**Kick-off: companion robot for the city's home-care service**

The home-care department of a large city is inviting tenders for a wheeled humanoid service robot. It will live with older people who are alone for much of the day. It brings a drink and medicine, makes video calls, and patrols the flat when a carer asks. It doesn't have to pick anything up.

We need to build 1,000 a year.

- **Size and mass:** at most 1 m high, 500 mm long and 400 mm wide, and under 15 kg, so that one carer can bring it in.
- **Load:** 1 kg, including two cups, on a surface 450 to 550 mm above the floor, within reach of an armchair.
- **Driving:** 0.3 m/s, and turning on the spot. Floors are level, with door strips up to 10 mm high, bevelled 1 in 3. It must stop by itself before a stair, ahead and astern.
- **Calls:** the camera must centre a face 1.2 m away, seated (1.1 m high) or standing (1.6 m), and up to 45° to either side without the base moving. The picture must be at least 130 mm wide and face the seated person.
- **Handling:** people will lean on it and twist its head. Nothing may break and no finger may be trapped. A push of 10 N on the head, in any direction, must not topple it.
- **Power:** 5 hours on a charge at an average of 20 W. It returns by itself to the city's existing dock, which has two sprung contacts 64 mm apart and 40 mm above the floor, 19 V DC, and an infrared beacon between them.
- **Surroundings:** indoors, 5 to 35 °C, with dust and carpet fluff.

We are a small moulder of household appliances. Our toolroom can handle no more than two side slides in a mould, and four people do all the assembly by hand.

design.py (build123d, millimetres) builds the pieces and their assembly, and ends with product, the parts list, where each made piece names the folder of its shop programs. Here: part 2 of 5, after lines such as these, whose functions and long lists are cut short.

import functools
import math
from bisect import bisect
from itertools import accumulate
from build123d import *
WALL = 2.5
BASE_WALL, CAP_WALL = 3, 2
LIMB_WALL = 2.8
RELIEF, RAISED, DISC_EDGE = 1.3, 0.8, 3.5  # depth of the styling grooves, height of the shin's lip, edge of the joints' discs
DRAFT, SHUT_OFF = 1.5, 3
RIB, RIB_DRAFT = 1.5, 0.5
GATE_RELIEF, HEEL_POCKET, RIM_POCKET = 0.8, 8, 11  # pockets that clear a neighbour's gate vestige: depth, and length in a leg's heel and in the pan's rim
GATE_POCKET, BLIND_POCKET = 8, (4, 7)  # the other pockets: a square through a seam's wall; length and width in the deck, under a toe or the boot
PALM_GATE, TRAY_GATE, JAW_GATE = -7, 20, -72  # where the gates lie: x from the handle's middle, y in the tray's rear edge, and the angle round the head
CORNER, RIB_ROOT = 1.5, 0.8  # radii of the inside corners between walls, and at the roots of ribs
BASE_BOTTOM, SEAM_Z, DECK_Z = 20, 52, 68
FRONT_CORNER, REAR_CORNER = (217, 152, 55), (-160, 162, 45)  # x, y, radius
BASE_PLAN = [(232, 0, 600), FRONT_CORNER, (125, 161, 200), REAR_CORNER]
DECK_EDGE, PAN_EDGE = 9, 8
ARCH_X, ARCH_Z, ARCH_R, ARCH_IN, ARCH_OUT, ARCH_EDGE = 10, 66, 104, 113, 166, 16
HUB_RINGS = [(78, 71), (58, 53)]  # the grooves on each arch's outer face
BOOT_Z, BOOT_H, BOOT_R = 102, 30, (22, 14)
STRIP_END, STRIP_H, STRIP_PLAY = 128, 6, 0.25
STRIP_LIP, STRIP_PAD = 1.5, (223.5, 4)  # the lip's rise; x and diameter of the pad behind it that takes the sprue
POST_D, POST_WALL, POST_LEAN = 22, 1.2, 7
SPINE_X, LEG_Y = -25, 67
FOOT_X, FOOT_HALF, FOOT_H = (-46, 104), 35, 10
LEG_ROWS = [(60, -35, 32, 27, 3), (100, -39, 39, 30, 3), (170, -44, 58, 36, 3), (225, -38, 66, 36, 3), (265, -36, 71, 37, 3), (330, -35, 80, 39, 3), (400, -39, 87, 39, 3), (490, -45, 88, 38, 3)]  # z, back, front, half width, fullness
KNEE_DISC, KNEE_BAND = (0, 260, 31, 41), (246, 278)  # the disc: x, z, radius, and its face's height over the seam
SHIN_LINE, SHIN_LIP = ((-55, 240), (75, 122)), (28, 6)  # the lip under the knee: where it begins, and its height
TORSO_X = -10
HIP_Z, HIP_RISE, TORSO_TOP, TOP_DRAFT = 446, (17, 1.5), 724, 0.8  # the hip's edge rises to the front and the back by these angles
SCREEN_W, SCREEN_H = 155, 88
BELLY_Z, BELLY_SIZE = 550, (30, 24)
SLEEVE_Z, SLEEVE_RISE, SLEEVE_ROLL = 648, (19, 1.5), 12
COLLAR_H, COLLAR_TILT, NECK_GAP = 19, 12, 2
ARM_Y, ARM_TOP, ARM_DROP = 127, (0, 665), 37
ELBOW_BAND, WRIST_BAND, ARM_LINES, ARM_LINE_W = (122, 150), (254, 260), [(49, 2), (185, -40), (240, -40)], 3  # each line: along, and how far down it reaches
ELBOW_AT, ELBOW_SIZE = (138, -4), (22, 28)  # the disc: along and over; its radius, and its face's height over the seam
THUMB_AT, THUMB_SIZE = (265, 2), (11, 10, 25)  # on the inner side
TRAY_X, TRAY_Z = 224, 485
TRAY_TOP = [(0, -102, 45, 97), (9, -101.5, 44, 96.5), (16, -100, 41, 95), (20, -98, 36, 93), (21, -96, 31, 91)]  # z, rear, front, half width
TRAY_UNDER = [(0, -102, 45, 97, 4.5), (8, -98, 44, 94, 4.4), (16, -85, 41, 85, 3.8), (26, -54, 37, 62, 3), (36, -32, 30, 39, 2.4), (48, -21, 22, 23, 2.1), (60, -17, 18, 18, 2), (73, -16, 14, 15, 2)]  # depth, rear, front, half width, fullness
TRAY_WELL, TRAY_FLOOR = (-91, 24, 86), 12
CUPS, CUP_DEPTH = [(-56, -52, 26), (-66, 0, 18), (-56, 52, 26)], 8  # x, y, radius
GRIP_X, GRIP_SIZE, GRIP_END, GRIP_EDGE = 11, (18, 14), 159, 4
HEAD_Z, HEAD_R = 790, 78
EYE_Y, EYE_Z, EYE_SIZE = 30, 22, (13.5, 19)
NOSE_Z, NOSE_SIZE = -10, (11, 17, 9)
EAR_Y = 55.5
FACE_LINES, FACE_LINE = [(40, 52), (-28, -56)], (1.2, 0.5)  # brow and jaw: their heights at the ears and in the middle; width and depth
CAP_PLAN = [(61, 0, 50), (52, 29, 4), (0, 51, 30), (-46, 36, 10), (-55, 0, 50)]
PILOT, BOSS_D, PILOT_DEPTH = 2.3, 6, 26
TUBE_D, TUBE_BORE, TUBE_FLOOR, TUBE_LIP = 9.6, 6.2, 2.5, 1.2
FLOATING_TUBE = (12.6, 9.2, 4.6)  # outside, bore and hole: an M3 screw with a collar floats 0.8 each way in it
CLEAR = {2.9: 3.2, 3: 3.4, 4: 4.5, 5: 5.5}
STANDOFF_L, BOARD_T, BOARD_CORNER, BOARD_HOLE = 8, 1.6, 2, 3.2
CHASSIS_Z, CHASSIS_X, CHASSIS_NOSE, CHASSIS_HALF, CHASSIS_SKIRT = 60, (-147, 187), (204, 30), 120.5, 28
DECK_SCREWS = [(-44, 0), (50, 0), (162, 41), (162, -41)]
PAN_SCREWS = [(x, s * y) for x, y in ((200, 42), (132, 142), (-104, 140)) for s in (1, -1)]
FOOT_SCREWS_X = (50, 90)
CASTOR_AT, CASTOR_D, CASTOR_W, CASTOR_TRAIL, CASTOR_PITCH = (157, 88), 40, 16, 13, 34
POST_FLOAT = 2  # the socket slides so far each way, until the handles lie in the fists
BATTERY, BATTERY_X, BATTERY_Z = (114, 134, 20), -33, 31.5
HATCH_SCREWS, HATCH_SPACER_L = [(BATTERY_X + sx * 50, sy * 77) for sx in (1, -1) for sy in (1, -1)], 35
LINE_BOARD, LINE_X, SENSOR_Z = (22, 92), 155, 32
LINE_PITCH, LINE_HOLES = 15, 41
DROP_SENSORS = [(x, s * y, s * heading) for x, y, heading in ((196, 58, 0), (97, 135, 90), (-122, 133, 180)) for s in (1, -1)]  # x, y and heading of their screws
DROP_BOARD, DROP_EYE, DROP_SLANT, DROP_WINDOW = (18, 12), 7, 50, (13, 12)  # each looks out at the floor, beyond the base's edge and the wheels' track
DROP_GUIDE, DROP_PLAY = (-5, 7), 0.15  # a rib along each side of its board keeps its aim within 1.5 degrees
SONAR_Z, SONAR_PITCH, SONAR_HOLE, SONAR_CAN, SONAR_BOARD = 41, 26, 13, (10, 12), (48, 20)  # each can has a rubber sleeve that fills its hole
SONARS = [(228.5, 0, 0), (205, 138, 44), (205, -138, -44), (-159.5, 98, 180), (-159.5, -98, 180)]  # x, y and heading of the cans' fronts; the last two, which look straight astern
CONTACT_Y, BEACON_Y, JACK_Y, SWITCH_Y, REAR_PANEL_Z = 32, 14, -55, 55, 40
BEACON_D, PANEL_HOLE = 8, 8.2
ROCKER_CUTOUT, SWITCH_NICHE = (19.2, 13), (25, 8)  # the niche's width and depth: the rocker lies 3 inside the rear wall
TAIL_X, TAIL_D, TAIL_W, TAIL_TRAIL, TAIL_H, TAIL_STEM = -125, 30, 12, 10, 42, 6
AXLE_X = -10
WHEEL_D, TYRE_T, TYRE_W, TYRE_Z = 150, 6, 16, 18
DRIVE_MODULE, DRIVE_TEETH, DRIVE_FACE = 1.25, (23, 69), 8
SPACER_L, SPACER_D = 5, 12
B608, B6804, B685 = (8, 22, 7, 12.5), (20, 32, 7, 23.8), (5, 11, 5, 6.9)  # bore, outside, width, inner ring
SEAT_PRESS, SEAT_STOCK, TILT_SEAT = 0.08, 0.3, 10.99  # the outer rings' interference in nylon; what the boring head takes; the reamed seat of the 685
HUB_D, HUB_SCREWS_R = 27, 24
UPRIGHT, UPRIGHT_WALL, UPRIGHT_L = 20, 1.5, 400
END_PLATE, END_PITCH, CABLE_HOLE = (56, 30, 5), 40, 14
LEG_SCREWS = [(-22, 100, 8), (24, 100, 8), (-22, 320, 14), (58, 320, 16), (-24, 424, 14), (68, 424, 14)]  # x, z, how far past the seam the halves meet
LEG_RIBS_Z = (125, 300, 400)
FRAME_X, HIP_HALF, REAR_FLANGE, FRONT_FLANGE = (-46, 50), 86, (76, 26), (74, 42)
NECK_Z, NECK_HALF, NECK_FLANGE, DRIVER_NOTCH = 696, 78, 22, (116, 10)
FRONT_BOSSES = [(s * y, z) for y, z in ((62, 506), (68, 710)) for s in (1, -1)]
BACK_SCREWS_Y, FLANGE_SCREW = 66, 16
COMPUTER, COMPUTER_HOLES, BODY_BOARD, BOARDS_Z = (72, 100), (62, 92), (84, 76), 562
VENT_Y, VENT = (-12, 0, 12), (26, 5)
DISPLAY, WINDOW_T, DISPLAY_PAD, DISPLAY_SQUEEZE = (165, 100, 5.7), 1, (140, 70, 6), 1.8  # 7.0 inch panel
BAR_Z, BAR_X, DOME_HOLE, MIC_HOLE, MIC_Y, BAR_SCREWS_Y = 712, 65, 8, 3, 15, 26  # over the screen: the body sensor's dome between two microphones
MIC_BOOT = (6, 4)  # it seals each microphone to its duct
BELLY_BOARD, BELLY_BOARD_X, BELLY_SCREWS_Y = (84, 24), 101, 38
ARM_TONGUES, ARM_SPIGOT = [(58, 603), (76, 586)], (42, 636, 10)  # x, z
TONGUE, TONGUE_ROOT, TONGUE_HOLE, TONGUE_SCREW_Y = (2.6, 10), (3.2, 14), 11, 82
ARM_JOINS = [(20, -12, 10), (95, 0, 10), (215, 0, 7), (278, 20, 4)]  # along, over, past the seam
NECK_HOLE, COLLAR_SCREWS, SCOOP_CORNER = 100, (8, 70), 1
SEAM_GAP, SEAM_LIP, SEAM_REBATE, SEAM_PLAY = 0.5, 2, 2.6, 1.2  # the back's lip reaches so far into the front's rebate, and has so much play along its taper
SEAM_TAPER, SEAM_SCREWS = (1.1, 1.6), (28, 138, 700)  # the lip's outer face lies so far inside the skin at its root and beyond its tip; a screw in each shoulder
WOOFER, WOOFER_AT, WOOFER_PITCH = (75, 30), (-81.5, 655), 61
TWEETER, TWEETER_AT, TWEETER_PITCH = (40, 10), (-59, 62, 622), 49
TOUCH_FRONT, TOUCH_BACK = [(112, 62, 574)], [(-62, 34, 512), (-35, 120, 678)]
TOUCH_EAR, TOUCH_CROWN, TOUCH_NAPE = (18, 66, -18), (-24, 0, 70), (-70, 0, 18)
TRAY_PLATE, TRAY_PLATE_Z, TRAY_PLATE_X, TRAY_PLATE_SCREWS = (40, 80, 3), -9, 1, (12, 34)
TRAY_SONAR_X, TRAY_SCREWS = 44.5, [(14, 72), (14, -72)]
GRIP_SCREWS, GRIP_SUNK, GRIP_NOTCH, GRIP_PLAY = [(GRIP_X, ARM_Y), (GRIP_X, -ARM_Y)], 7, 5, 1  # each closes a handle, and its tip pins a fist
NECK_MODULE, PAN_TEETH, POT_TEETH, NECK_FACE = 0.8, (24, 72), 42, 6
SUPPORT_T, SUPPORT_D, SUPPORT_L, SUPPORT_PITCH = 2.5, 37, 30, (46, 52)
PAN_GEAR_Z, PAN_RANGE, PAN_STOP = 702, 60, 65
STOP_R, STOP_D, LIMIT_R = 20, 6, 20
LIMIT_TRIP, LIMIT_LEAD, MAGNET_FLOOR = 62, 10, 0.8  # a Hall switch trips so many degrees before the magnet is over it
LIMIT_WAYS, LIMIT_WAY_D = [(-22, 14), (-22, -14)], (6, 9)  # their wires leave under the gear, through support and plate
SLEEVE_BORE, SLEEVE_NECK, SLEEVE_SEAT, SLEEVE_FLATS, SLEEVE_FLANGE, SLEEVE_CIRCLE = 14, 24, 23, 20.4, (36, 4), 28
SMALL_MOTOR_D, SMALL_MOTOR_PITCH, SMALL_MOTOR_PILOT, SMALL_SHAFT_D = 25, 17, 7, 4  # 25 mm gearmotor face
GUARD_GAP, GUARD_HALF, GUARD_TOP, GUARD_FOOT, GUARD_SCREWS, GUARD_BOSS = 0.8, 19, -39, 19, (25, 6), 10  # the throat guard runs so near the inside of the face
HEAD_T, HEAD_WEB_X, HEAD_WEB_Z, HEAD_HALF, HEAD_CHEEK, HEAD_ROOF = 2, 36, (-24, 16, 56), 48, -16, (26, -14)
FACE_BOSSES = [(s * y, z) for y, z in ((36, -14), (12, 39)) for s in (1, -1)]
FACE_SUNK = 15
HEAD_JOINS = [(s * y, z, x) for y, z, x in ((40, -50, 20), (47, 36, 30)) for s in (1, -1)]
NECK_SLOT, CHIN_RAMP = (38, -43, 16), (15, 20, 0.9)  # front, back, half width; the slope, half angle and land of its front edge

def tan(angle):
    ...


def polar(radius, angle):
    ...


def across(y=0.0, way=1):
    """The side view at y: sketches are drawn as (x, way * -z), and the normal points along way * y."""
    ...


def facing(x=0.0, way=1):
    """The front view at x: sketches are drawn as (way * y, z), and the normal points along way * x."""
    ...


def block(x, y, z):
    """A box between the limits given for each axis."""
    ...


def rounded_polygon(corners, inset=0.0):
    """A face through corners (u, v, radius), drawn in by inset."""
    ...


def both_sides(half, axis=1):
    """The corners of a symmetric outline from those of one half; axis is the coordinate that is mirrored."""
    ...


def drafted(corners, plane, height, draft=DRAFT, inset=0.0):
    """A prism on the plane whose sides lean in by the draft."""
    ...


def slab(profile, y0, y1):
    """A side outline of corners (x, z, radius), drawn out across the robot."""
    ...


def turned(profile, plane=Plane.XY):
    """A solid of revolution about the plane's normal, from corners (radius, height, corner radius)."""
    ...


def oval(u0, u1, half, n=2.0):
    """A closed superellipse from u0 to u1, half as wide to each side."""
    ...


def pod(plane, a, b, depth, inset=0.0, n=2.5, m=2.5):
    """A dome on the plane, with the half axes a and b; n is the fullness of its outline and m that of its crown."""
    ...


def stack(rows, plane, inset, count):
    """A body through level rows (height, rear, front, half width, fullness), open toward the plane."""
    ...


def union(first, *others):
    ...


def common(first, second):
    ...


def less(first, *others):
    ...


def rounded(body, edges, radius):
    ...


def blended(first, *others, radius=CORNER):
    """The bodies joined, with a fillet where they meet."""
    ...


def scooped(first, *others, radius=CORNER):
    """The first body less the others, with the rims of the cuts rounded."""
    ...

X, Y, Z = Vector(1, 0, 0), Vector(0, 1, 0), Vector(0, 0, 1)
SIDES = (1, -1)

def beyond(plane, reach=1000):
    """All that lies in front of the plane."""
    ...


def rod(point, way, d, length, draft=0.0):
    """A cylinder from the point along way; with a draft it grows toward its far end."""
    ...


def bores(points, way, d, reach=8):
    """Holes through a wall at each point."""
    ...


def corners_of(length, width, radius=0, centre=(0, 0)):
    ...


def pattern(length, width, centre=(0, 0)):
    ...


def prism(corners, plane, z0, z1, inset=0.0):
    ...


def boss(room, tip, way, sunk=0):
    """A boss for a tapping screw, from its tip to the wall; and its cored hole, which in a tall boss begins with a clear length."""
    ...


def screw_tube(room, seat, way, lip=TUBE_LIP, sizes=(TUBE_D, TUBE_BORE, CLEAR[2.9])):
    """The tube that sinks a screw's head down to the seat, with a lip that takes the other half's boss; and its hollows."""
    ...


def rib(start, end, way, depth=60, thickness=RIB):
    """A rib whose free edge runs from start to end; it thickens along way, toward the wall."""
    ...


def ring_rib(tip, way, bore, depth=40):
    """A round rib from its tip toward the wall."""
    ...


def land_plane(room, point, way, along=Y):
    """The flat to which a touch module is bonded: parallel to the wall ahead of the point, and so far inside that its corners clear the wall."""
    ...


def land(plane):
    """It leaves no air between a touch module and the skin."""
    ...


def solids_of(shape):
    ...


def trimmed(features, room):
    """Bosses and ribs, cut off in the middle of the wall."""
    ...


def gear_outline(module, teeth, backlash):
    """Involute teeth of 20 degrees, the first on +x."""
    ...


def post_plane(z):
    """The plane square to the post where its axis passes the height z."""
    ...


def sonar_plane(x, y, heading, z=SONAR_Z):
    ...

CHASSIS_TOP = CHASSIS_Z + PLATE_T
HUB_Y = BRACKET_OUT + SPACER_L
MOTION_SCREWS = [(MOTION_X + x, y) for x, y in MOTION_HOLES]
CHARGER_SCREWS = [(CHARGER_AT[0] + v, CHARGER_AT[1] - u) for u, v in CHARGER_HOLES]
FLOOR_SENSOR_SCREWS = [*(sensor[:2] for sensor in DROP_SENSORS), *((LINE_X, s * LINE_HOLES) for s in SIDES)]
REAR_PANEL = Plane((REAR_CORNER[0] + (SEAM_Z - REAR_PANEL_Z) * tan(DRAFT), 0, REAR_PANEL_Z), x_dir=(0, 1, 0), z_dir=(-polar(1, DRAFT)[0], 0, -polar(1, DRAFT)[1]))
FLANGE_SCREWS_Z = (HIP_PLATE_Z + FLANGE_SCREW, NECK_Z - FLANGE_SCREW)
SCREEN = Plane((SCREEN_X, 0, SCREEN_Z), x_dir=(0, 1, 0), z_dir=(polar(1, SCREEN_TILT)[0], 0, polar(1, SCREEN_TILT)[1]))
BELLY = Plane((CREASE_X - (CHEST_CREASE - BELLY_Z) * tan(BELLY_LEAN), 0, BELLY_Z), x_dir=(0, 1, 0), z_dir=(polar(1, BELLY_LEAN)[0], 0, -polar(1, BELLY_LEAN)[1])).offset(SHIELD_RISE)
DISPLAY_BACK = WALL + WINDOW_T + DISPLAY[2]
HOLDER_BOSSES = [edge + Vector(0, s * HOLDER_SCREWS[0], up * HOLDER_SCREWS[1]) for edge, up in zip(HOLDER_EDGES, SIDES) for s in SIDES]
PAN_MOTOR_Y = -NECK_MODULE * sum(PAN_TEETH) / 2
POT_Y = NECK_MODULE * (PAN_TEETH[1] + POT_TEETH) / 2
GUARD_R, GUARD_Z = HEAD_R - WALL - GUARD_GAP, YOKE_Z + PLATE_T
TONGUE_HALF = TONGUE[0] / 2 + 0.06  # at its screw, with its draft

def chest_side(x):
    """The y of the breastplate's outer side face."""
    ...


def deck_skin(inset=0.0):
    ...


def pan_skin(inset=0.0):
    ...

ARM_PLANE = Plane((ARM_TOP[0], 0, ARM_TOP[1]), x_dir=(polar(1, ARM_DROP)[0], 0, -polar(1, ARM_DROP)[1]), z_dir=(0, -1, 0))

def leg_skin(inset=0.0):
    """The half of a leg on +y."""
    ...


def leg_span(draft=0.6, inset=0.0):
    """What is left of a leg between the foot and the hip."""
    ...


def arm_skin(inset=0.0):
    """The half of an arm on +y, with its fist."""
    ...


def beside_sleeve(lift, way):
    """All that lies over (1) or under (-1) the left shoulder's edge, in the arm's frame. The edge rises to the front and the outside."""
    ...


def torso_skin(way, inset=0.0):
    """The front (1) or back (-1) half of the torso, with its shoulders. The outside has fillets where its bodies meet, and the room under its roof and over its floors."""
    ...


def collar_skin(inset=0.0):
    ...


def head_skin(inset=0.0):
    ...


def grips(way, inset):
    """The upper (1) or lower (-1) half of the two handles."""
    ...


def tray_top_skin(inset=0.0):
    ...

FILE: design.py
@functools.cache
def tray_under_skin(inset=0.0):
    funnel = stack([(-1, *TRAY_UNDER[0][1:]), *TRAY_UNDER[1:]], Plane((0, 0, 0), x_dir=(1, 0, 0), z_dir=(0, 0, -1)), inset, 7)
    return blended(funnel, *grips(-1, inset), radius=0 if inset else CORNER)


# ======================================================================== Mouldings of the base

SEAM = Plane.XY.offset(SEAM_Z)
UNDER_SEAM = Plane((0, 0, SEAM_Z), x_dir=(1, 0, 0), z_dir=(0, 0, -1))


def behind(plane):
    return beyond(Plane(plane.origin, x_dir=plane.x_dir, z_dir=-plane.z_dir))


def core_side(middle, parting):
    """All that lies inside the middle of a shell's wall or behind its parting."""
    return union(middle, behind(parting))


def gate_pocket(seam, centre, size=(GATE_POCKET, GATE_POCKET), draft=2 * SHUT_OFF):
    """Room for the vestige of a neighbour's gate; the seam's normal points into the piece."""
    return drafted(corners_of(*size, 0, centre), seam.offset(-GATE_RELIEF), 2 * GATE_RELIEF, draft)


def strip_room():
    """The notch in the deck's front edge."""
    return slab([(STRIP_END - (SEAM_Z + STRIP_H) * tan(SHUT_OFF), 0), (STRIP_END, SEAM_Z + STRIP_H), (400, SEAM_Z + STRIP_H), (400, 0)], -300, 300)


def make_deck():
    room = deck_skin(BASE_WALL)
    bosses = [boss(room, (x, y, z), Z) for points, z in ((DECK_SCREWS, CHASSIS_TOP), (PAN_SCREWS, SEAM_Z)) for x, y in points]
    bearers = [rib((x, s * 34, CHASSIS_TOP), (x, s * 106, CHASSIS_TOP), Z, 5) for x in (-90, 12, 100) for s in SIDES]
    cheeks = [Plane((ARCH_X, s * (ARCH_OUT - (ARCH_Z - SEAM_Z) * tan(DRAFT)), ARCH_Z), x_dir=(0, -s * tan(DRAFT), 1), z_dir=(0, s, tan(DRAFT))) for s in SIDES]
    grooves = [turned([(inner, 3), (inner + 1, -RELIEF), (outer - 1, -RELIEF), (outer, 3)], cheek) for outer, inner in HUB_RINGS for cheek in cheeks]
    toes = [gate_pocket(UNDER_SEAM.offset(SEAM_Z - DECK_Z), (SPINE_X + FOOT_X[1] - WALL / 2, s * LEG_Y), BLIND_POCKET) for s in SIDES]
    under_boot = gate_pocket(post_plane(BOOT_Z).reverse(), (WALL / 2 - BOOT_R[0], 0), BLIND_POCKET, POST_LEAN + 2 * SHUT_OFF)
    with BuildPart() as deck:
        add(common(deck_skin(), beyond(SEAM)))
        add([room, strip_room()], mode=Mode.SUBTRACT)
        add(trimmed([b for b, _ in bosses] + bearers, core_side(deck_skin(BASE_WALL / 2), SEAM)))
        add([hole for _, hole in bosses] + grooves + [*toes, under_boot], mode=Mode.SUBTRACT)
        with BuildSketch(Plane.XY.offset(DECK_Z)):  # under the feet: the uprights' plates and the feet's screws
            with Locations(*[(SPINE_X, s * LEG_Y) for s in SIDES]):
                RectangleRounded(END_PLATE[0] + 1, END_PLATE[1] + 1, 6)
            with Locations(*[(SPINE_X + x, s * LEG_Y) for x in FOOT_SCREWS_X for s in SIDES]):
                Circle(CLEAR[2.9] / 2)
        extrude(amount=-BASE_WALL, mode=Mode.SUBTRACT)
        add(bores([post_plane(BOOT_Z - 1.5).origin], Z, POST_D + 1 + 2 * POST_FLOAT, 5), mode=Mode.SUBTRACT)
    return deck.part


def strip_span():
    """The strip's ends lean like those of the deck's notch."""
    ends = [(STRIP_END + STRIP_PLAY + (rise - STRIP_H) * tan(SHUT_OFF), SEAM_Z + rise) for rise in (-9, 11)]
    return slab([*ends, *((400, z) for _, z in ends[::-1])], -300, 300)


def make_front_strip():
    """The dark red band round the nose."""
    band = lambda outer, inner, height: less(drafted(both_sides(BASE_PLAN), SEAM, height, DRAFT, outer), drafted(both_sides(BASE_PLAN), SEAM.offset(-1), height + 2, DRAFT, inner))
    with BuildPart() as strip:
        add(band(0.2, BASE_WALL + 0.5, STRIP_H))
        add(band(BASE_WALL + 0.1, BASE_WALL + 1.4, STRIP_H + STRIP_LIP))  # the lip behind the deck's edge
        add(rod((STRIP_PAD[0], 0, SEAM_Z + STRIP_H + STRIP_LIP), -Z, STRIP_PAD[1], STRIP_H + STRIP_LIP, -DRAFT))
        add(strip_span(), mode=Mode.INTERSECT)
    return strip.part


def sonar_seat(plane, start, end):
    """A sill under a ranging module's board, and a rib at each of its ends, from start to end along the line of sight."""
    (width, height), back = SONAR_BOARD, -SONAR_CAN[1] - BOARD_T / 2
    point = lambda u, v, w: plane.from_local_coords((u, v, w))
    ribs = [rib(point(s * (width / 2 - 1.2), -1, start), point(s * (width / 2 - 1.2), -1, end), -Z, 50) for s in SIDES]
    return [*ribs, rib(point(1 - width / 2, -height / 2, back), point(width / 2 - 1, -height / 2, back), -Z, 40, 2)]


def sonar_holes(plane):
    return bores([plane.from_local_coords((s * SONAR_PITCH / 2, 0, 0)) for s in SIDES], plane.z_dir, SONAR_HOLE)


def rear_panel_holes():
    """Dock contacts, beacon receivers, switch and charging jack."""
    wall = facing(REAR_PANEL.origin.X + BASE_WALL + 1, -1).shift_origin((REAR_PANEL.origin.X + BASE_WALL + 1, 0, REAR_PANEL_Z + BASE_WALL / 2 * tan(DRAFT)))
    pairs = [(s * y, d) for y, d in ((CONTACT_Y, CLEAR[4]), (BEACON_Y, PANEL_HOLE)) for s in SIDES]
    holes = [rod(wall.origin + Y * y, -X, d, BASE_WALL + 2) for y, d in (*pairs, (JACK_Y, PANEL_HOLE))]
    return holes + [prism(corners_of(*ROCKER_CUTOUT, 0, (-SWITCH_Y, 0)), wall.offset(-SWITCH_NICHE[1]), 0, BASE_WALL + 2)]


def drop_windows():
    """Where the drop sensors look through the floor's edge."""
    ahead = DROP_EYE + (SENSOR_Z - BASE_BOTTOM - BASE_WALL / 2) * tan(DROP_SLANT)
    window = drafted(corners_of(*DROP_WINDOW, 2, (ahead, 0)), Plane.XY.offset(BASE_BOTTOM - 1), PAN_EDGE + 1, -1)
    return [Pos(x, y) * Rot(0, 0, heading) * window for x, y, heading in DROP_SENSORS]


def drop_guides():
    """A rib to each side of each drop sensor's board."""
    aside, top = DROP_BOARD[1] / 2 + DROP_PLAY + RIB / 2, SENSOR_Z + BOARD_T + 0.4
    guides = [rib(*((along, s * aside, top) for along in DROP_GUIDE), -Z, top - BASE_BOTTOM) for s in SIDES]
    return [Pos(x, y) * Rot(0, 0, heading) * guide for x, y, heading in DROP_SENSORS for guide in guides]


def rim_pocket():
    """In the pan's rear rim, under the deck's gate."""
    return gate_pocket(UNDER_SEAM, (REAR_CORNER[0], 0), (4 * BASE_WALL, RIM_POCKET))


def bottom_pan_moulding():
    """It carries the motion board and all that is wired to it in the base, so that these are plugged together on the bench."""
    room = pan_skin(BASE_WALL)
    tubes = [screw_tube(room, (x, y, SEAM_Z), -Z) for x, y in PAN_SCREWS]
    bosses = [boss(room, (x, y, SENSOR_Z), -Z) for x, y in FLOOR_SENSOR_SCREWS + MOTION_SCREWS + CHARGER_SCREWS]
    hatch_bosses = [rod((x, y, CHASSIS_Z - HATCH_SPACER_L), -Z, BOSS_D + 1.5, 12, RIB_DRAFT) for x, y in HATCH_SCREWS]
    seats = [r for sonar in SONARS for r in sonar_seat(sonar_plane(*sonar), -SONAR_CAN[1], 2)]
    with BuildPart() as pan:
        add(common(pan_skin(), beyond(UNDER_SEAM)))
        add(room, mode=Mode.SUBTRACT)
        add(trimmed([f for f, _ in tubes + bosses] + hatch_bosses + seats + drop_guides(), core_side(pan_skin(BASE_WALL / 2), UNDER_SEAM)))
        add([h for _, hollows in tubes for h in hollows] + [h for _, h in bosses], mode=Mode.SUBTRACT)
        add(rear_panel_holes() + drop_windows() + [rim_pocket()] + bores([(x, y, BASE_BOTTOM) for x, y in HATCH_SCREWS], Z, CLEAR[4], 12), mode=Mode.SUBTRACT)
        with BuildSketch(Plane.XY.offset(BASE_BOTTOM)):  # the floor's openings
            with Locations(*[(AXLE_X, s * (HUB_Y + TYRE_Z)) for s in SIDES]):
                RectangleRounded(0.8 * WHEEL_D, TYRE_W + 5, 5)
            with Locations(*[(CASTOR_AT[0], s * CASTOR_AT[1]) for s in SIDES]):
                Circle(CASTOR_TRAIL + CASTOR_D / 2 + 4)
            with Locations((TAIL_X, 0)):
                SlotCenterToCenter(6, 2 * TAIL_TRAIL + TAIL_D + 5, rotation=90)
            with Locations((BATTERY_X, 0)):
                RectangleRounded(BATTERY[0] + 8.5, BATTERY[1] + 8.5, 6)
            with Locations(*[(LINE_X, k * LINE_PITCH) for k in range(-2, 3)]):
                RectangleRounded(10, 10, 2)
        extrude(amount=BASE_WALL + 0.5, mode=Mode.SUBTRACT)
    return pan.part


def make_bottom_pan():
    with BuildPart() as pan:
        add(bottom_pan_moulding())
        add([hole for sonar in SONARS for hole in sonar_holes(sonar_plane(*sonar))], mode=Mode.SUBTRACT)  # drilled
    return pan.part


def make_battery_hatch():
    """A tray that carries the battery, and hangs on spacers from the chassis."""
    length, width, _ = BATTERY
    bed, rim = BATTERY_Z - BASE_BOTTOM, BATTERY_Z - BASE_BOTTOM + 8
    with BuildPart() as hatch:
        with BuildSketch():
            RectangleRounded(length + 14, width + 32, 8)
        extrude(amount=-WALL)
        add(drafted(corners_of(length + 5.6, width + 5.6, 4.6), Plane.XY, rim, 1))
        add(drafted(corners_of(length + 0.4, width + 0.4, 2), Plane.XY, rim + 1, -1), mode=Mode.SUBTRACT)
        fillet([e for e in hatch.edges().filter_by_position(Axis.Z, -0.1, 0.1) if abs(e.center().X) < length / 2 + 3 and abs(e.center().Y) < width / 2 + 3], WALL / 2)
        add([rib((-length / 2 - 1, y, bed), (length / 2 + 1, y, bed), -Z, bed + 1) for y in (-50, -17, 17, 50)])
        with Locations(*[(x - BATTERY_X, y) for x, y in HATCH_SCREWS]):
            Hole(CLEAR[3] / 2 + 0.2)
    return hatch.part


def make_post_boot():
    """Its origin lies on the post's axis, on the deck's flare."""
    foot, top = BOOT_R
    lean = (foot - top) / BOOT_H
    with BuildPart() as boot:
        with BuildSketch(Plane.XZ):
            add(rounded_polygon([(foot, 0), (top, BOOT_H, 1.5), (POST_D / 2 + 0.2, BOOT_H), (POST_D / 2 + 0.2, BOOT_H - 3), (top - 2 + 3 * lean, BOOT_H - 3), (foot - 2, 0)]))
        revolve(axis=Axis.Z)
    return boot.part


def foot_body(inset):
    with BuildPart() as body:
        with BuildSketch(Plane.XY.offset(-inset / 2)):
            add(rounded_polygon(corners_of(FOOT_X[1] - FOOT_X[0], 2 * FOOT_HALF, 8, (sum(FOOT_X) / 2, 0)), inset))
        extrude(amount=FOOT_H - inset / 2, taper=3)
        fillet(body.faces().sort_by(Axis.Z)[-1].edges(), 3.5 - inset)
    return body.solid()


def make_foot():
    """Its origin lies on the deck, under the upright."""
    bosses = [boss(foot_body(WALL), (x, 0, 0), Z) for x in FOOT_SCREWS_X]
    _, back, front, half, fullness = LEG_ROWS[0]
    with BuildPart() as foot:
        add(foot_body(0))
        add(foot_body(WALL), mode=Mode.SUBTRACT)
        add(trimmed([b for b, _ in bosses], foot_body(WALL / 2)))
        add([hole for _, hole in bosses], mode=Mode.SUBTRACT)
        with BuildSketch(Plane.XY.offset(FOOT_H)):
            add(Face(oval(back - 2.6, front + 4, half + 2, fullness)))
        extrude(amount=-WALL - 1, mode=Mode.SUBTRACT)
    return foot.part


# ======================================================================== Wheels


def bearing_seat(d, mouth, floor, stock):
    """Corners (radius, z) of a seat from its lead-in to its shoulder. As moulded it has stock and draft; bored, it has none."""
    return [(d / 2 + 0.4, mouth), (d / 2 - stock / 2, mouth + math.copysign(0.4 + stock / 2, floor - mouth)), (d / 2 - stock, floor)]


def make_wheel_hub(stock=0.0):
    """Its origin lies on the axle, at the inner bearing's inner face."""
    seat, width = B608[1] - SEAT_PRESS, B608[2]
    rim, low, high, web = WHEEL_D / 2 - TYRE_T, TYRE_Z - TYRE_W / 2, TYRE_Z + TYRE_W / 2, WALL / 2
    lean, neck = TYRE_W / 2 * tan(2), HUB_D / 2
    with BuildPart() as hub:
        with BuildSketch(Plane.XZ):
            add(rounded_polygon([(neck - 0.4, 0), (neck, DRIVE_FACE), (neck + 0.2, TYRE_Z - web, web), (rim - 3.1, TYRE_Z - web, web), (rim - 2.6, low), (rim - lean, low), (rim, TYRE_Z),
                                 (rim - lean, high), (rim - 2.6, high), (rim - 3.1, TYRE_Z + web, web), (neck + 0.4, TYRE_Z + web, web), (neck + 0.2, high - 2), (seat / 2 + 0.6, high - 2),
                                 *bearing_seat(seat, 2 * width + SPACER_L + 0.4, width + SPACER_L, stock), (seat / 2 - 1, width + SPACER_L), (seat / 2 - 1.1, width), *bearing_seat(seat, 0, width, stock)[::-1]]))
        revolve(axis=Axis.Z)
        add([rib((*polar(neck - 0.5, a), high - 3), (*polar(rim - 1.5, a), high - 3), -Z, high - 3 - TYRE_Z) for a in range(30, 360, 60)])
        spots = [polar(HUB_SCREWS_R, a) for a in (0, 120, 240)]
        add([rod((x, y, DRIVE_FACE), Z, BOSS_D + 0.5, TYRE_Z - DRIVE_FACE, 1) for x, y in spots])
        add([rod((x, y, DRIVE_FACE), Z, PILOT, TYRE_Z - DRIVE_FACE - 0.5) for x, y in spots], mode=Mode.SUBTRACT)
    return hub.part


def make_tyre():
    rim, low, high, lean = WHEEL_D / 2 - TYRE_T, TYRE_Z - TYRE_W / 2, TYRE_Z + TYRE_W / 2, TYRE_W / 2 * tan(2)
    with BuildPart() as tyre:
        with BuildSketch(Plane.XZ):
            add(rounded_polygon([(rim - lean, low), (WHEEL_D / 2 - lean, low, 3.5), (WHEEL_D / 2, TYRE_Z), (WHEEL_D / 2 - lean, high, 3.5), (rim - lean, high), (rim, TYRE_Z)]))
        revolve(axis=Axis.Z)
    return tyre.part


def moulded_gear(module, teeth, width, hub, web=2):
    """An acetal gear, cored from below between hub and rim."""
    rim = module * (teeth / 2 - 1.25) - max(2 * module, 1.8)
    with BuildPart() as gear:
        extrude(gear_outline(module, teeth, 0.12 * module), amount=width)
        add(turned([(hub / 2, 0), (rim, 0), (rim - 0.15, width - web, 0.5), (hub / 2 + 0.15, width - web, 0.5)]), mode=Mode.SUBTRACT)
    return gear.part


def make_wheel_gear():
    with BuildPart() as gear:
        add(moulded_gear(DRIVE_MODULE, DRIVE_TEETH[1], DRIVE_FACE, HUB_D + 5, WALL))
        add(rod((0, 0, DRIVE_FACE), -Z, HUB_D + 0.3, DRIVE_FACE, 1), mode=Mode.SUBTRACT)
        with PolarLocations(HUB_SCREWS_R, 3):
            Hole(CLEAR[2.9] / 2)
    return gear.part


def d_bore(d, across_flat, z0, z1):
    """The section of a D shaft, its flat toward +x."""
    return less(rod((0, 0, z0), Z, d, z1 - z0), block((across_flat - d / 2, d), (-d, d), (z0 - 1, z1 + 1)))


def make_potentiometer_gear():
    with BuildPart() as gear:
        add(moulded_gear(NECK_MODULE, POT_TEETH, NECK_FACE, 10))
        add(d_bore(5.9, 4.41, 0, NECK_FACE), mode=Mode.SUBTRACT)  # pressed down to the shoulder of the 6 mm D shaft
    return gear.part


def make_pan_gear():
    """With the stop lug in front and a pocket for the limit switches' magnet behind."""
    with BuildPart() as gear:
        add(moulded_gear(NECK_MODULE, PAN_TEETH[1], NECK_FACE, SLEEVE_SEAT + 4))
        add([rod((x, 0, 0), Z, d, NECK_FACE - 1, RIB_DRAFT) for x, d in ((STOP_R, STOP_D), (-LIMIT_R, 7.5))])
        add([rod((STOP_R, 0, 0), Z, PILOT, NECK_FACE - 2), rod((-LIMIT_R, 0, MAGNET_FLOOR), Z, 3.9, NECK_FACE)], mode=Mode.SUBTRACT)
        with BuildSketch():
            Circle(SLEEVE_SEAT / 2 - 0.02)
            Rectangle(SLEEVE_SEAT, SLEEVE_FLATS - 0.04, mode=Mode.INTERSECT)
        extrude(amount=NECK_FACE, mode=Mode.SUBTRACT)
    return gear.part


def make_neck_support(stock=0.0):
    """It carries the pan bearings, motor and potentiometer; its origin lies on the pan axis, on the neck plate."""
    seat, width = B6804[1] - SEAT_PRESS, B6804[2]
    low, post_angle = SUPPORT_T - SUPPORT_L, PAN_STOP + 2 * math.degrees(math.asin(STOP_D / 2 / STOP_R))
    posts = [polar(STOP_R, s * post_angle) for s in SIDES]
    with BuildPart() as support:
        with BuildSketch():
            add(rounded_polygon(both_sides([(14, PAN_MOTOR_Y - 14, 8), (30, -32, 8), (30, 32, 8), (12, POT_Y + 12, 8)], 0)))
        extrude(amount=SUPPORT_T)
        add(rod((0, 0, low), Z, SUPPORT_D - 1, -low, 1))
        add([rod((x, y, PAN_GEAR_Z - NECK_Z + 3), -Z, STOP_D - 0.06, PAN_GEAR_Z - NECK_Z + 2, RIB_DRAFT) for x, y in posts])
        add(turned([(0, low), *bearing_seat(seat, low, low + width, stock), (seat / 2 - 1.2, low + width), (seat / 2 - 1, SUPPORT_T - width), *bearing_seat(seat, SUPPORT_T, SUPPORT_T - width, stock)[::-1], (0, SUPPORT_T)]), mode=Mode.SUBTRACT)
        add([rod((x, y, SUPPORT_T), Z, PILOT, 9) for x, y in posts], mode=Mode.SUBTRACT)
        with Locations(*pattern(*SUPPORT_PITCH), *[(s * SMALL_MOTOR_PITCH / 2, PAN_MOTOR_Y) for s in SIDES]):
            Hole(CLEAR[3] / 2)
        with Locations((0, PAN_MOTOR_Y), (0, POT_Y)):
            Hole(SMALL_MOTOR_PILOT / 2 + 0.05)
        with Locations(*LIMIT_WAYS):
            Hole(LIMIT_WAY_D[0] / 2)
    return support.part


# ======================================================================== Legs and arms

LIMB_SEAM = across()


def mirrored(part):
    with BuildPart() as other:
        add(part)
        mirror(about=Plane.XZ, mode=Mode.REPLACE)
    return other.part


def side_pattern(corners, draft=-1):
    """A pattern in the side view, of corners (x, z, radius), that opens away from a limb's seam."""
    return drafted([(c[0], -c[1], *c[2:]) for c in corners], across(-3), 50, draft)


def joint_disc(x, z, radius, height, inset=0.0):
    """The hollow disc on a knee or an elbow; its foot lies inside the limb."""
    foot = height / 3
    return turned([(0, foot), (radius - inset + (height - foot) * tan(SHUT_OFF), foot), (radius - inset, height - inset, DISC_EDGE - inset), (0, height - inset)], across().shift_origin((x, 0, z)))


@functools.cache
def leg_shell():
    """The half of a leg on +y, with its knee, its shin guard and the ribs that grip the upright."""
    (x0, z0), (x1, z1), (low, high) = *SHIN_LINE, KNEE_BAND
    knee = [side_pattern([(-60, low, 0), (90, low), (90, high), (-60, high)]), side_pattern([(x0, z0), (x1, z1), (x1, z1 + 9), (x0, z0 + 9)])]
    lip = common(side_pattern([(SHIN_LIP[0], low - SHIN_LIP[1], 2), (90, low - SHIN_LIP[1]), (90, low - 1), (SHIN_LIP[0], low - 1, 2)], 1), beyond(LIMB_SEAM))
    ribs = [less(rib((-50, 0, z), (95, 0, z), Y, 45), block((-UPRIGHT / 2 - 0.1, UPRIGHT / 2 + 0.1), (-1, UPRIGHT / 2), (z - 5, z + 5))) for z in LEG_RIBS_Z]
    with BuildPart() as shell:
        add(common(common(leg_skin(), leg_span()), beyond(LIMB_SEAM)))
        add(leg_skin(LIMB_WALL), mode=Mode.SUBTRACT)
        add([s for groove in knee for s in solids_of(groove.cut(leg_skin(RELIEF)))], mode=Mode.SUBTRACT)
        add([less(raised, leg_skin(LIMB_WALL - 0.7)) for raised in (joint_disc(*KNEE_DISC), common(lip, leg_skin(-RAISED)))])
        add(joint_disc(*KNEE_DISC, LIMB_WALL), mode=Mode.SUBTRACT)
        add(trimmed(ribs, leg_skin(LIMB_WALL - 0.7)))
    return shell.part


def limb_half(shell, skin, joins, outer):
    """A limb's half with its bosses (outer) or its screw tubes (inner); joins are (x, z, offset from the seam)."""
    features = [boss(skin(LIMB_WALL), (x, past, z), Y) if outer else screw_tube(skin(LIMB_WALL), (x, -past, z), Y) for x, z, past in joins]
    with BuildPart() as half:
        add(shell)
        add(trimmed([f for f, _ in features], core_side(skin(LIMB_WALL - 0.7), LIMB_SEAM)))
        add(solids_of([h for _, hollows in features for h in (hollows if isinstance(hollows, list) else [hollows])]), mode=Mode.SUBTRACT)
    return half.part


@functools.cache
def make_left_leg_outer():
    return limb_half(leg_shell(), leg_skin, LEG_SCREWS, True)


def heel_pocket():
    """In the inner half's seam, inside the foot, where the outer half has its gate."""
    return gate_pocket(LIMB_SEAM, (LEG_ROWS[0][1], -DECK_Z), (4 * LIMB_WALL, 2 * HEEL_POCKET))


@functools.cache
def make_right_leg_inner():
    return limb_half(less(leg_shell(), heel_pocket()), leg_skin, LEG_SCREWS, False)


def make_right_leg_outer():
    return mirrored(make_left_leg_outer())


def make_left_leg_inner():
    return mirrored(make_right_leg_inner())


def on_arm(along, over):
    point = ARM_PLANE.from_local_coords((along, over))
    return point.X, point.Z


ARM_JOIN_PLACES = [(*on_arm(along, over), past) for along, over, past in ARM_JOINS]
ELBOW_DISC = (*on_arm(*ELBOW_AT), *ELBOW_SIZE)


def thumb(inset=0.0):
    return pod(Plane(ARM_PLANE.from_local_coords(THUMB_AT), x_dir=ARM_PLANE.x_dir, z_dir=Y), *THUMB_SIZE, inset, 2, 2.6)

def fist_notch():
    """Half of the hole in the palm that takes the tip of a grip screw."""
    return drafted(corners_of(GRIP_NOTCH, 8, 0, (TRAY_X + GRIP_X, -TRAY_Z - GRIP_SIZE[1] - 2)), across(-0.5), GRIP_NOTCH / 2 + 0.5, SHUT_OFF)


PALM_SPOT = Vector(TRAY_X + GRIP_X + PALM_GATE, 0, TRAY_Z + GRIP_SIZE[1] + GRIP_PLAY)


def palm_pocket():
    """In the inner half's seam, over the handle, where the outer half has its gate; it runs into the notch."""
    return gate_pocket(LIMB_SEAM, (PALM_SPOT.X, -PALM_SPOT.Z - LIMB_WALL / 4), (2 * (1 - PALM_GATE) - GRIP_NOTCH, GATE_POCKET))


def arm_span(outer):
    """What is left of an arm's half on +y under the shoulder."""
    span = beside_sleeve(-0.4, -1)
    return span if outer else span.mirror(Plane.XZ)


@functools.cache
def arm_shell():
    """The half of an arm on +y, with its elbow's disc, and the grooves of elbow, cuff and wrist."""
    start, end = ELBOW_BAND
    bands = [(start, end, 2), (*WRIST_BAND, -40), *((along, along + ARM_LINE_W, under) for along, under in ARM_LINES)]
    grooves = [side_pattern([on_arm(*p) for p in ((first, under), (last, under), (last, 50), (first, 50))]) for first, last, under in bands]
    with BuildPart() as shell:
        add(common(arm_skin(), beyond(LIMB_SEAM)))
        add([arm_skin(LIMB_WALL), fist_notch()], mode=Mode.SUBTRACT)
        add([s for groove in grooves for s in solids_of(groove.cut(arm_skin(RELIEF)))], mode=Mode.SUBTRACT)
        add(less(joint_disc(*ELBOW_DISC), arm_skin(LIMB_WALL - 0.7)))
        add(joint_disc(*ELBOW_DISC, LIMB_WALL), mode=Mode.SUBTRACT)
    return shell.part


@functools.cache
def make_left_arm_outer():
    return limb_half(common(arm_shell(), arm_span(True)), arm_skin, ARM_JOIN_PLACES, True)


@functools.cache
def inner_arm_moulding():
    """With the thumb. A spigot and two tongues pass through the torso's side up to their shoulders."""
    reach = lambda x: ARM_Y - chest_side(x - TORSO_X)
    x, z, d = ARM_SPIGOT
    blade = lambda size, u, v, tip: drafted(corners_of(*size, 0.8, (u, v)), across(tip, -1), tip - 16, -RIB_DRAFT)
    tongues = [union(blade(TONGUE, u, v, ARM_Y - TONGUE_SCREW_Y + TONGUE[1] / 2), blade(TONGUE_ROOT, u, v, reach(u) - 0.05)) for u, v in ARM_TONGUES]
    with BuildPart() as half:
        add(limb_half(less(common(arm_shell(), arm_span(False)), palm_pocket()), arm_skin, ARM_JOIN_PLACES, False))
        add([less(pad, arm_skin(LIMB_WALL - 0.7)) for pad in (*tongues, rod((x, reach(x) + WALL, z), -Y, d - 0.4, 16, RIB_DRAFT))])
        add(less(common(thumb(), beyond(across(6))), arm_skin(LIMB_WALL - 0.7)))
        add([rod((x, 16, z), Y, d - 5, 24, RIB_DRAFT), thumb(LIMB_WALL)], mode=Mode.SUBTRACT)
    return half.part


TONGUE_EYES = [Vector(x, ARM_Y - TONGUE_SCREW_Y, z) for x, z in ARM_TONGUES]


@functools.cache
def make_right_arm_inner():
    with BuildPart() as half:
        add(inner_arm_moulding())
        add(bores(TONGUE_EYES, X, CLEAR[3], 3), mode=Mode.SUBTRACT)  # drilled
    return half.part


def make_right_arm_outer():
    return mirrored(make_left_arm_outer())


def make_left_arm_inner():
    return mirrored(make_right_arm_inner())


# ======================================================================== Torso


def left_and_right(points):
    return [Vector(x, s * y, z) for x, y, z in points for s in SIDES]


def torso_notches(way):
    """The openings in the torso's top and floor."""
    slot = lambda length, width, y, z0, z1: Pos(0, y) * prism(both_sides([(-way * 9, width / 2 + (length + 9) * tan(SHUT_OFF)), (way * length, width / 2, width / 2 - 0.3)]), Plane.XY, z0, z1)
    notches = [rod((0, 0, TORSO_TOP - 12), Z, NECK_HOLE + 16, 60)] + [slot(VENT[0], VENT[1] - 1.5, y, HIP_Z - 60, HIP_Z + 16) for y in VENT_Y]
    if way > 0:
        return notches + [slot(COLLAR_SCREWS[0] + 2, CLEAR[2.9], s * COLLAR_SCREWS[1], TORSO_TOP - 12, TORSO_TOP + 48) for s in SIDES]
    return notches + [Pos(0, y) * prism(both_sides([(9, UPRIGHT / 2 + 3), (SPINE_X - TORSO_X - UPRIGHT / 2 - 1, UPRIGHT / 2 + 1)]), Plane.XY, HIP_Z - 60, HIP_Z + 12) for y in (LEG_Y, -LEG_Y)]


def seam_line(inset, x):
    """The torso's outline in its parting, drawn in by inset and moved to x."""
    return Pos(x, 0, 0) * common(torso_skin(-1, inset), beyond(facing(0, -1))).faces().sort_by(Axis.X)[-1].outer_wire()


@functools.cache
def seam_wedge():
    """The taper on which the back's lip finds the front's rebate."""
    return Solid.make_loft([seam_line(inset, x) for inset, x in zip(SEAM_TAPER, (-SEAM_PLAY - 0.3, SEAM_REBATE))], ruled=True)


def seam_span(x0, x1, margin=0.0):
    """Lip and rebate run down both sides and over the shoulders, and leave out the walls that slope up to the front."""
    return less(block((x0, x1), (-200, 200), (HIP_Z + 8 - margin, TORSO_TOP + 9)), *(block((-9, 9), (s * 80, s * 210), (SLEEVE_Z - 16 + margin, SLEEVE_Z + 16 - margin)) for s in SIDES))


def arm_holes():
    """Start, direction and diameter of the holes for each arm's spigot and tongues."""
    holes = [ARM_SPIGOT, *((x, z, TONGUE_HOLE) for x, z in ARM_TONGUES)]
    return [(Vector(x - TORSO_X, s * (chest_side(x - TORSO_X) + 1), z), -Y * s, d) for s in SIDES for x, z, d in holes]


def through_wall(face):
    """A window in the breastplate, drawn along the mould's pull."""
    return Solid.extrude(face.moved(Pos(-6, 0, 0)), (12, 0, 0))


TONGUE_BOSSES = left_and_right([(x - TORSO_X + TONGUE_HALF, TONGUE_SCREW_Y, z) for x, z in ARM_TONGUES])


@functools.cache
def torso_lands(way):
    return [land_plane(torso_skin(way, WALL), point, X * way) for point in left_and_right(TOUCH_FRONT if way > 0 else TOUCH_BACK)]


def torso_front_moulding():
    room = torso_skin(1, WALL)
    tips = [*((FRAME_X[1], y, z) for y, z in FRONT_BOSSES), *HOLDER_BOSSES, *TONGUE_BOSSES, *left_and_right([SEAM_SCREWS, (BAR_X, BAR_SCREWS_Y, BAR_Z), (BELLY_BOARD_X, BELLY_SCREWS_Y, BELLY_Z)])]
    bosses = [boss(room, tip, X) for tip in tips]
    webs = [rib(tip + X * 6, tip + Vector(6, math.copysign(12, tip.Y), 0), X) for tip in TONGUE_BOSSES]
    ducts = [rod((BAR_X + MIC_BOOT[1], s * MIC_Y, BAR_Z), X, MIC_BOOT[0], 12, RIB_DRAFT) for s in SIDES]
    sill = SCREEN.from_local_coords((0, -DISPLAY[1] / 2, -DISPLAY_BACK))
    rests = [rib((sill.X - 1, s * 68, sill.Z - 0.3), (sill.X - 1, s * 68, sill.Z - 8), X, 20) for s in SIDES]  # the display stands on them
    with BuildPart() as shell:
        add(torso_skin(1))
        add(room, mode=Mode.SUBTRACT)
        add(common(Pos(SEAM_PLAY, 0, 0) * seam_wedge(), seam_span(-0.1, SEAM_REBATE, 1)), mode=Mode.SUBTRACT)  # the rebate
        add(trimmed([b for b, _ in bosses] + webs + ducts + rests + [land(plane) for plane in torso_lands(1)], torso_skin(1, WALL / 2)))
        add([hole for _, hole in bosses] + torso_notches(1), mode=Mode.SUBTRACT)
        add(through_wall(SCREEN * rounded_polygon(corners_of(SCREEN_W, SCREEN_H, 1.5))), mode=Mode.SUBTRACT)
        add(through_wall(BELLY * Face(Wire([Edge.make_ellipse(*BELLY_SIZE)]))), mode=Mode.SUBTRACT)
        add([rod((BAR_X, y, BAR_Z), X, d, 16) for y, d in ((0, DOME_HOLE), (MIC_Y, MIC_HOLE), (-MIC_Y, MIC_HOLE))], mode=Mode.SUBTRACT)
    return shell.part


def make_torso_front():
    with BuildPart() as shell:
        add(torso_front_moulding())
        add([rod(point, way, d, WALL + 2) for point, way, d in arm_holes()], mode=Mode.SUBTRACT)  # drilled
    return shell.part


WOOFER_SCREWS = [Vector(WOOFER_AT[0], y, z) for y, z in pattern(WOOFER_PITCH, WOOFER_PITCH, (0, WOOFER_AT[1]))]
TWEETER_SCREWS = [p + Z * (up * TWEETER_PITCH / 2) for p in left_and_right([TWEETER_AT]) for up in SIDES]
BACK_SCREWS = left_and_right([(FRAME_X[0], BACK_SCREWS_Y, z) for z in FLANGE_SCREWS_Z])
BACK_SEAM = facing(-SEAM_GAP, -1)


def make_torso_back():
    """With the seats and grilles of three speakers, and a vent."""
    room = torso_skin(-1, WALL)
    bosses = [boss(room, tip, -X) for tip in WOOFER_SCREWS + TWEETER_SCREWS]
    tubes = [screw_tube(room, seat, -X, 0, FLOATING_TUBE) for seat in BACK_SCREWS] + [screw_tube(room, seat, -X) for seat in left_and_right([SEAM_SCREWS])]
    rings = [ring_rib((WOOFER_AT[0], 0, WOOFER_AT[1]), -X, WOOFER[0] - 5), *(ring_rib(p, -X, TWEETER[0] - 5) for p in left_and_right([TWEETER_AT]))]
    with BuildPart() as shell:
        add(common(torso_skin(-1), beyond(BACK_SEAM)))
        add(common(seam_wedge(), seam_span(-SEAM_GAP - 0.2, SEAM_LIP)))  # the lip
        add(scooped(room, *rings, radius=RIB_ROOT), mode=Mode.SUBTRACT)
        add(trimmed([f for f, _ in bosses + tubes] + [land(plane) for plane in torso_lands(-1)], core_side(torso_skin(-1, WALL / 2), BACK_SEAM)))
        add([hole for _, hole in bosses] + [h for _, hollows in tubes for h in hollows] + torso_notches(-1), mode=Mode.SUBTRACT)
        with BuildSketch(facing(-66, -1)):
            for y, z, radius in ((0, WOOFER_AT[1], 31), (TWEETER_AT[1], TWEETER_AT[2], 14), (-TWEETER_AT[1], TWEETER_AT[2], 14), (0, BOARDS_Z, 24)):
                for step in range(-(radius // 7), radius // 7 + 1):
                    with Locations((y, z + 6.5 * step)):
                        SlotOverall(2 * round(math.sqrt(radius**2 - (6.5 * step) ** 2)), 3)
        extrude(amount=44, mode=Mode.SUBTRACT)
    return shell.part


def collar_span():
    """All that lies over the torso's top."""
    return slab([(-150, TORSO_TOP), (0, TORSO_TOP), (150, TORSO_TOP - 150 * tan(TOP_DRAFT)), (150, HEAD_Z), (-150, HEAD_Z)], -150, 150)


def collar_scoop(inset=0.0):
    """The finger hollow behind the head."""
    lean = polar(1, COLLAR_TILT)
    top = Plane((0, 0, TORSO_TOP + COLLAR_H), x_dir=(lean[0], 0, -lean[1]), z_dir=(lean[1], 0, lean[0]))
    rings = [top.offset(z) * oval(-93 + lean_in - inset, -70 - lean_in + inset, 32 - lean_in + inset, 2.6).edge() for z, lean_in in ((-9 - inset, 4.5), (2, 0))]
    return Solid.make_loft([Wire([ring.trim(0, 0.5), ring.trim(0.5, 1)]) for ring in rings], ruled=True)


def make_collar():
    room = less(collar_skin(WALL), collar_scoop(WALL))
    floors = [collar_scoop(inset).faces().sort_by(Axis.Z)[0].edges() for inset in (0, WALL)]
    scoop_rim = new_edges(collar_skin(WALL), collar_scoop(WALL), combined=room)
    socket_rim = room.faces().filter_by(GeomType.SPHERE)[0].edges().sort_by(SortBy.LENGTH)[-1:]
    bosses = [boss(room, (COLLAR_SCREWS[0], s * COLLAR_SCREWS[1], TORSO_TOP - 2), Z) for s in SIDES]
    with BuildPart() as collar:
        nearest = lambda edges: [collar.edges().sort_by(lambda e: (e.center() - edge.center()).length)[0] for edge in edges]
        add(less(collar_skin(), collar_scoop()))
        add(room, mode=Mode.SUBTRACT)
        fillet(nearest(socket_rim), CORNER)
        add(trimmed([b for b, _ in bosses], collar_skin(WALL / 2)))
        add([hole for _, hole in bosses] + [rod((-TORSO_X, 0, TORSO_TOP - 20), Z, NECK_HOLE - 4, 40)], mode=Mode.SUBTRACT)
        add(collar_span(), mode=Mode.INTERSECT)
        for edges, radius in zip((*floors, scoop_rim), (CORNER, CORNER + WALL, SCOOP_CORNER)):
            fillet(nearest(edges), radius)
    return collar.part


def make_belly_lens():
    """Its origin lies on the inner face of the breastplate."""
    a, b = (size - 0.4 for size in BELLY_SIZE)
    ellipse = lambda inset, z: Plane.XY.offset(z) * Wire([Edge.make_ellipse(a - inset, b - inset)])
    with BuildPart() as lens:
        with BuildSketch():
            Ellipse(a + 3.5, b + 3.5)
        extrude(amount=-1.5)
        add(Solid.make_loft([ellipse(0, 0), ellipse(0.1, WALL), ellipse(2, WALL + 1)], ruled=True))
        add(Solid.make_loft([ellipse(1.8, -1.5), ellipse(2.2, WALL - 1)], ruled=True), mode=Mode.SUBTRACT)
    return lens.part


# ======================================================================== Tray

TRAY_SONAR = sonar_plane(TRAY_SONAR_X, 0, 0, 0)
TRAY_DOWN = Plane((0, 0, 0), x_dir=(1, 0, 0), z_dir=(0, 0, -1))
CUP_SEAT = TRAY_FLOOR - CUP_DEPTH - WALL
CUP_SCREWS = [Vector(x, y, CUP_SEAT - 2.5) for x, y, _ in CUPS]
PLATE_SCREWS = pattern(2 * TRAY_PLATE_SCREWS[0], 2 * TRAY_PLATE_SCREWS[1], (TRAY_PLATE_X, 0))


def tray_pocket():
    """In the top's rear seam, where the underside has its gate."""
    return gate_pocket(Plane.XY, (TRAY_TOP[0][1], TRAY_GATE))


def make_tray_top():
    """A screw lies sunk in the middle of each cup."""
    room = tray_top_skin(WALL)
    bosses = [boss(room, (x, y, -TUBE_LIP), Z, sunk) for points, sunk in ((TRAY_SCREWS, 0), (GRIP_SCREWS, GRIP_SUNK)) for x, y in points]
    with BuildPart() as top:
        add(common(tray_top_skin(), beyond(Plane.XY)))
        add([room, tray_pocket()], mode=Mode.SUBTRACT)
        add(trimmed([b for b, _ in bosses], core_side(tray_top_skin(WALL / 2), Plane.XY)))
        add([rod(seat, Z, TUBE_D, 3.5, RIB_DRAFT) for seat in CUP_SCREWS])
        add([h for seat in CUP_SCREWS for h in (rod(seat + Z * TUBE_FLOOR, Z, TUBE_BORE, 6, RIB_DRAFT), rod(seat, Z, CLEAR[2.9], 6))], mode=Mode.SUBTRACT)
        add([hole for _, hole in bosses] + sonar_holes(TRAY_SONAR), mode=Mode.SUBTRACT)
        add([rod((x, y, 0), Z, PILOT, GRIP_SIZE[1] + 1) for x, y in GRIP_SCREWS], mode=Mode.SUBTRACT)
    return top.part


def make_tray_underside():
    room = tray_under_skin(WALL)
    bosses = [boss(room, tip, -Z) for tip in [*CUP_SCREWS, *((x, y, TRAY_PLATE_Z - TRAY_PLATE[2]) for x, y in PLATE_SCREWS)]]
    tubes = [screw_tube(room, (x, y, -TUBE_LIP), -Z) for x, y in TRAY_SCREWS + GRIP_SCREWS]
    back = -SONAR_CAN[1] - BOARD_T / 2
    ribs = sonar_seat(TRAY_SONAR, back - 4, back + 4)
    slot = drafted(corners_of(BOARD_T + 0.1, SONAR_BOARD[0] + 0.4), Plane((TRAY_SONAR_X + back, 0, -SONAR_BOARD[1] / 2)), SONAR_BOARD[1], -RIB_DRAFT)
    foot = TRAY_UNDER[-1][0] - WALL / 2
    with BuildPart() as under:
        add(common(tray_under_skin(), beyond(TRAY_DOWN)))
        add(room, mode=Mode.SUBTRACT)
        add(trimmed([f for f, _ in bosses + tubes] + ribs, core_side(tray_under_skin(WALL / 2), TRAY_DOWN)))
        add([hole for _, hole in bosses] + [h for _, hollows in tubes for h in hollows] + [slot] + sonar_holes(TRAY_SONAR), mode=Mode.SUBTRACT)
        add(bores([post_plane(TRAY_Z - foot).origin - Vector(TRAY_X, 0, TRAY_Z)], Z, POST_D + 0.7, 4), mode=Mode.SUBTRACT)
    return under.part


# ======================================================================== Head


def ear_cut(gap=0.0):
    """The middle of the head, between the ears' seams; these lean, as the mould's halves shut on them."""
    return prism(both_sides([(100, EAR_Y + gap - 100 * tan(SHUT_OFF)), (0, EAR_Y + gap), (-100, EAR_Y + gap - 100 * tan(SHUT_OFF))]), Plane.XY, -100, 100)


def cap_cut(inset=0.0):
    return prism(both_sides(CAP_PLAN), Plane.XY, 44, 130, inset)


def neck_slot():
    front, back, half = NECK_SLOT
    slot = prism(both_sides([(front + 1, half - (front + 1) * tan(SHUT_OFF)), (0, half), (back, half + back * tan(SHUT_OFF), half - 3)]), Plane.XY, -130, -55)
    return common(slot, union(rod((0, 0, -140), Z, 2 * front, 100), block((back - 1, 0), (-2 * half, 2 * half), (-140, -40))))


def chin_ramp():
    """The slot's front edge is a ramp, which lifts a finger off the throat guard as the head nods."""
    (slope, half, land), front = CHIN_RAMP, NECK_SLOT[0]
    z = -math.sqrt((HEAD_R - WALL) ** 2 - front**2) - land
    cone = turned([(0, -HEAD_R), (front + 20, -HEAD_R), (front + 20, z + 20 * tan(slope)), (front - 4, z - 4 * tan(slope)), (0, z - 4 * tan(slope))])
    return common(cone, prism(both_sides([polar(front - 3, half), polar(front + 16, half)]), Plane.XY, -130, -40))


def eye_cut(grow=0.0, start=40):
    a, b = EYE_SIZE
    return Solid.extrude(Plane((start, EYE_Y, EYE_Z), x_dir=(0, 0, 1), z_dir=(1, 0, 0)) * Face(Wire([Edge.make_ellipse(b + grow, a + grow)])), (50, 0, 0))


def nose(inset=0.0):
    a, b, depth = NOSE_SIZE
    return pod(facing(HEAD_R - depth + 2).shift_origin((HEAD_R - depth + 2, 0, NOSE_Z)).offset(-inset), a + 4, b + 5, depth, 0, 2, 1.5)


def head_half(way):
    """The face (1) or the back (-1) of the head's ball, less the ears."""
    return less(common(common(head_skin(), beyond(facing(0, way))), ear_cut()), head_skin(WALL))


def face_line(at_ears, middle):
    """A fine groove from ear to ear."""
    width, depth = FACE_LINE
    with BuildPart() as band:
        with BuildSketch(facing(30)):
            with BuildLine():
                arcs = [ThreePointArc((-EAR_Y, at_ears + s * width / 2), (0, middle + s * width / 2), (EAR_Y, at_ears + s * width / 2)) for s in SIDES]
                for end in (0, 1):
                    Line(arcs[0] @ end, arcs[1] @ end)
            make_face()
        extrude(amount=HEAD_R)
    return less(band.part, head_skin(depth))


@functools.cache
def head_lands():
    """Crown, nape and both ears."""
    ears = [land_plane(head_skin(WALL), point, Y * s, X) for point, s in zip(left_and_right([TOUCH_EAR]), SIDES)]
    return [land_plane(head_skin(CAP_WALL), TOUCH_CROWN, Z), land_plane(head_skin(WALL), TOUCH_NAPE, -X), *ears]


def make_face_shell():
    room = head_skin(WALL)
    bosses = [boss(room, (HEAD_WEB_X, y, z), X, FACE_SUNK) for y, z in FACE_BOSSES] + [boss(room, (x, y, z), X) for y, z, x in HEAD_JOINS]
    with BuildPart() as face:
        add(head_half(1))
        add([face_line(*line) for line in FACE_LINES], mode=Mode.SUBTRACT)
        add(less(nose(), head_skin(WALL / 2)))
        add(trimmed([b for b, _ in bosses], head_skin(WALL / 2)))
        add([hole for _, hole in bosses] + [cap_cut(), neck_slot(), chin_ramp(), eye_cut(), eye_cut().mirror(Plane.XZ)], mode=Mode.SUBTRACT)
    return face.part


def jaw_pocket():
    """In the back's seam, inside the collar, where the face has its gate."""
    y, z = polar(HEAD_R - WALL / 2, JAW_GATE)
    return gate_pocket(facing(0, -1), (-y, z))


def make_head_back():
    room = head_skin(WALL)
    tubes = [screw_tube(room, (x, y, z), -X) for y, z, x in HEAD_JOINS]
    with BuildPart() as back:
        add(head_half(-1))
        add(trimmed([t for t, _ in tubes] + [land(head_lands()[1])], head_skin(WALL / 2)))
        add([h for _, hollows in tubes for h in hollows] + [cap_cut(), neck_slot(), jaw_pocket()], mode=Mode.SUBTRACT)
    return back.part


def guard_body(inset=0.0):
    """The part of the head's ball that the throat guard lies in."""
    return common(Solid.make_sphere(GUARD_R - inset, Plane((0, 0, 0), x_dir=(-1, 0, 0), z_dir=(0, 0, 1))), block((-HEAD_R, HEAD_R), (-HEAD_R, HEAD_R), (GUARD_Z + inset, GUARD_TOP + inset)))


def make_throat_guard():
    """It turns with the neck, just inside the face, and shuts the neck's slot when the head looks up."""
    (x, y), top = GUARD_SCREWS, GUARD_Z + GUARD_BOSS
    ribs = [union(rod((x, s * y, top), -Z, BOSS_D, GUARD_BOSS, RIB_DRAFT), rib((x, s * y, top - 0.5), (GUARD_R, s * y, top - 0.5), -Z, GUARD_BOSS)) for s in SIDES]
    room = guard_body(CAP_WALL)
    room = rounded(room, room.faces().sort_by(Axis.Z)[0].edges(), 2 * CAP_WALL)
    with BuildPart() as guard:
        add(guard_body())
        add(scooped(room, *ribs, radius=CAP_WALL / 2), mode=Mode.SUBTRACT)
        add(drafted(corners_of(HEAD_R, 2 * GUARD_HALF, 2, (GUARD_FOOT + HEAD_R / 2, 0)), Plane.XY.offset(GUARD_Z - 1), HEAD_R / 2, -DRAFT), mode=Mode.INTERSECT)
        with Locations(*[(x, s * y, top) for s in SIDES]):
            Hole(PILOT / 2)
    return guard.part
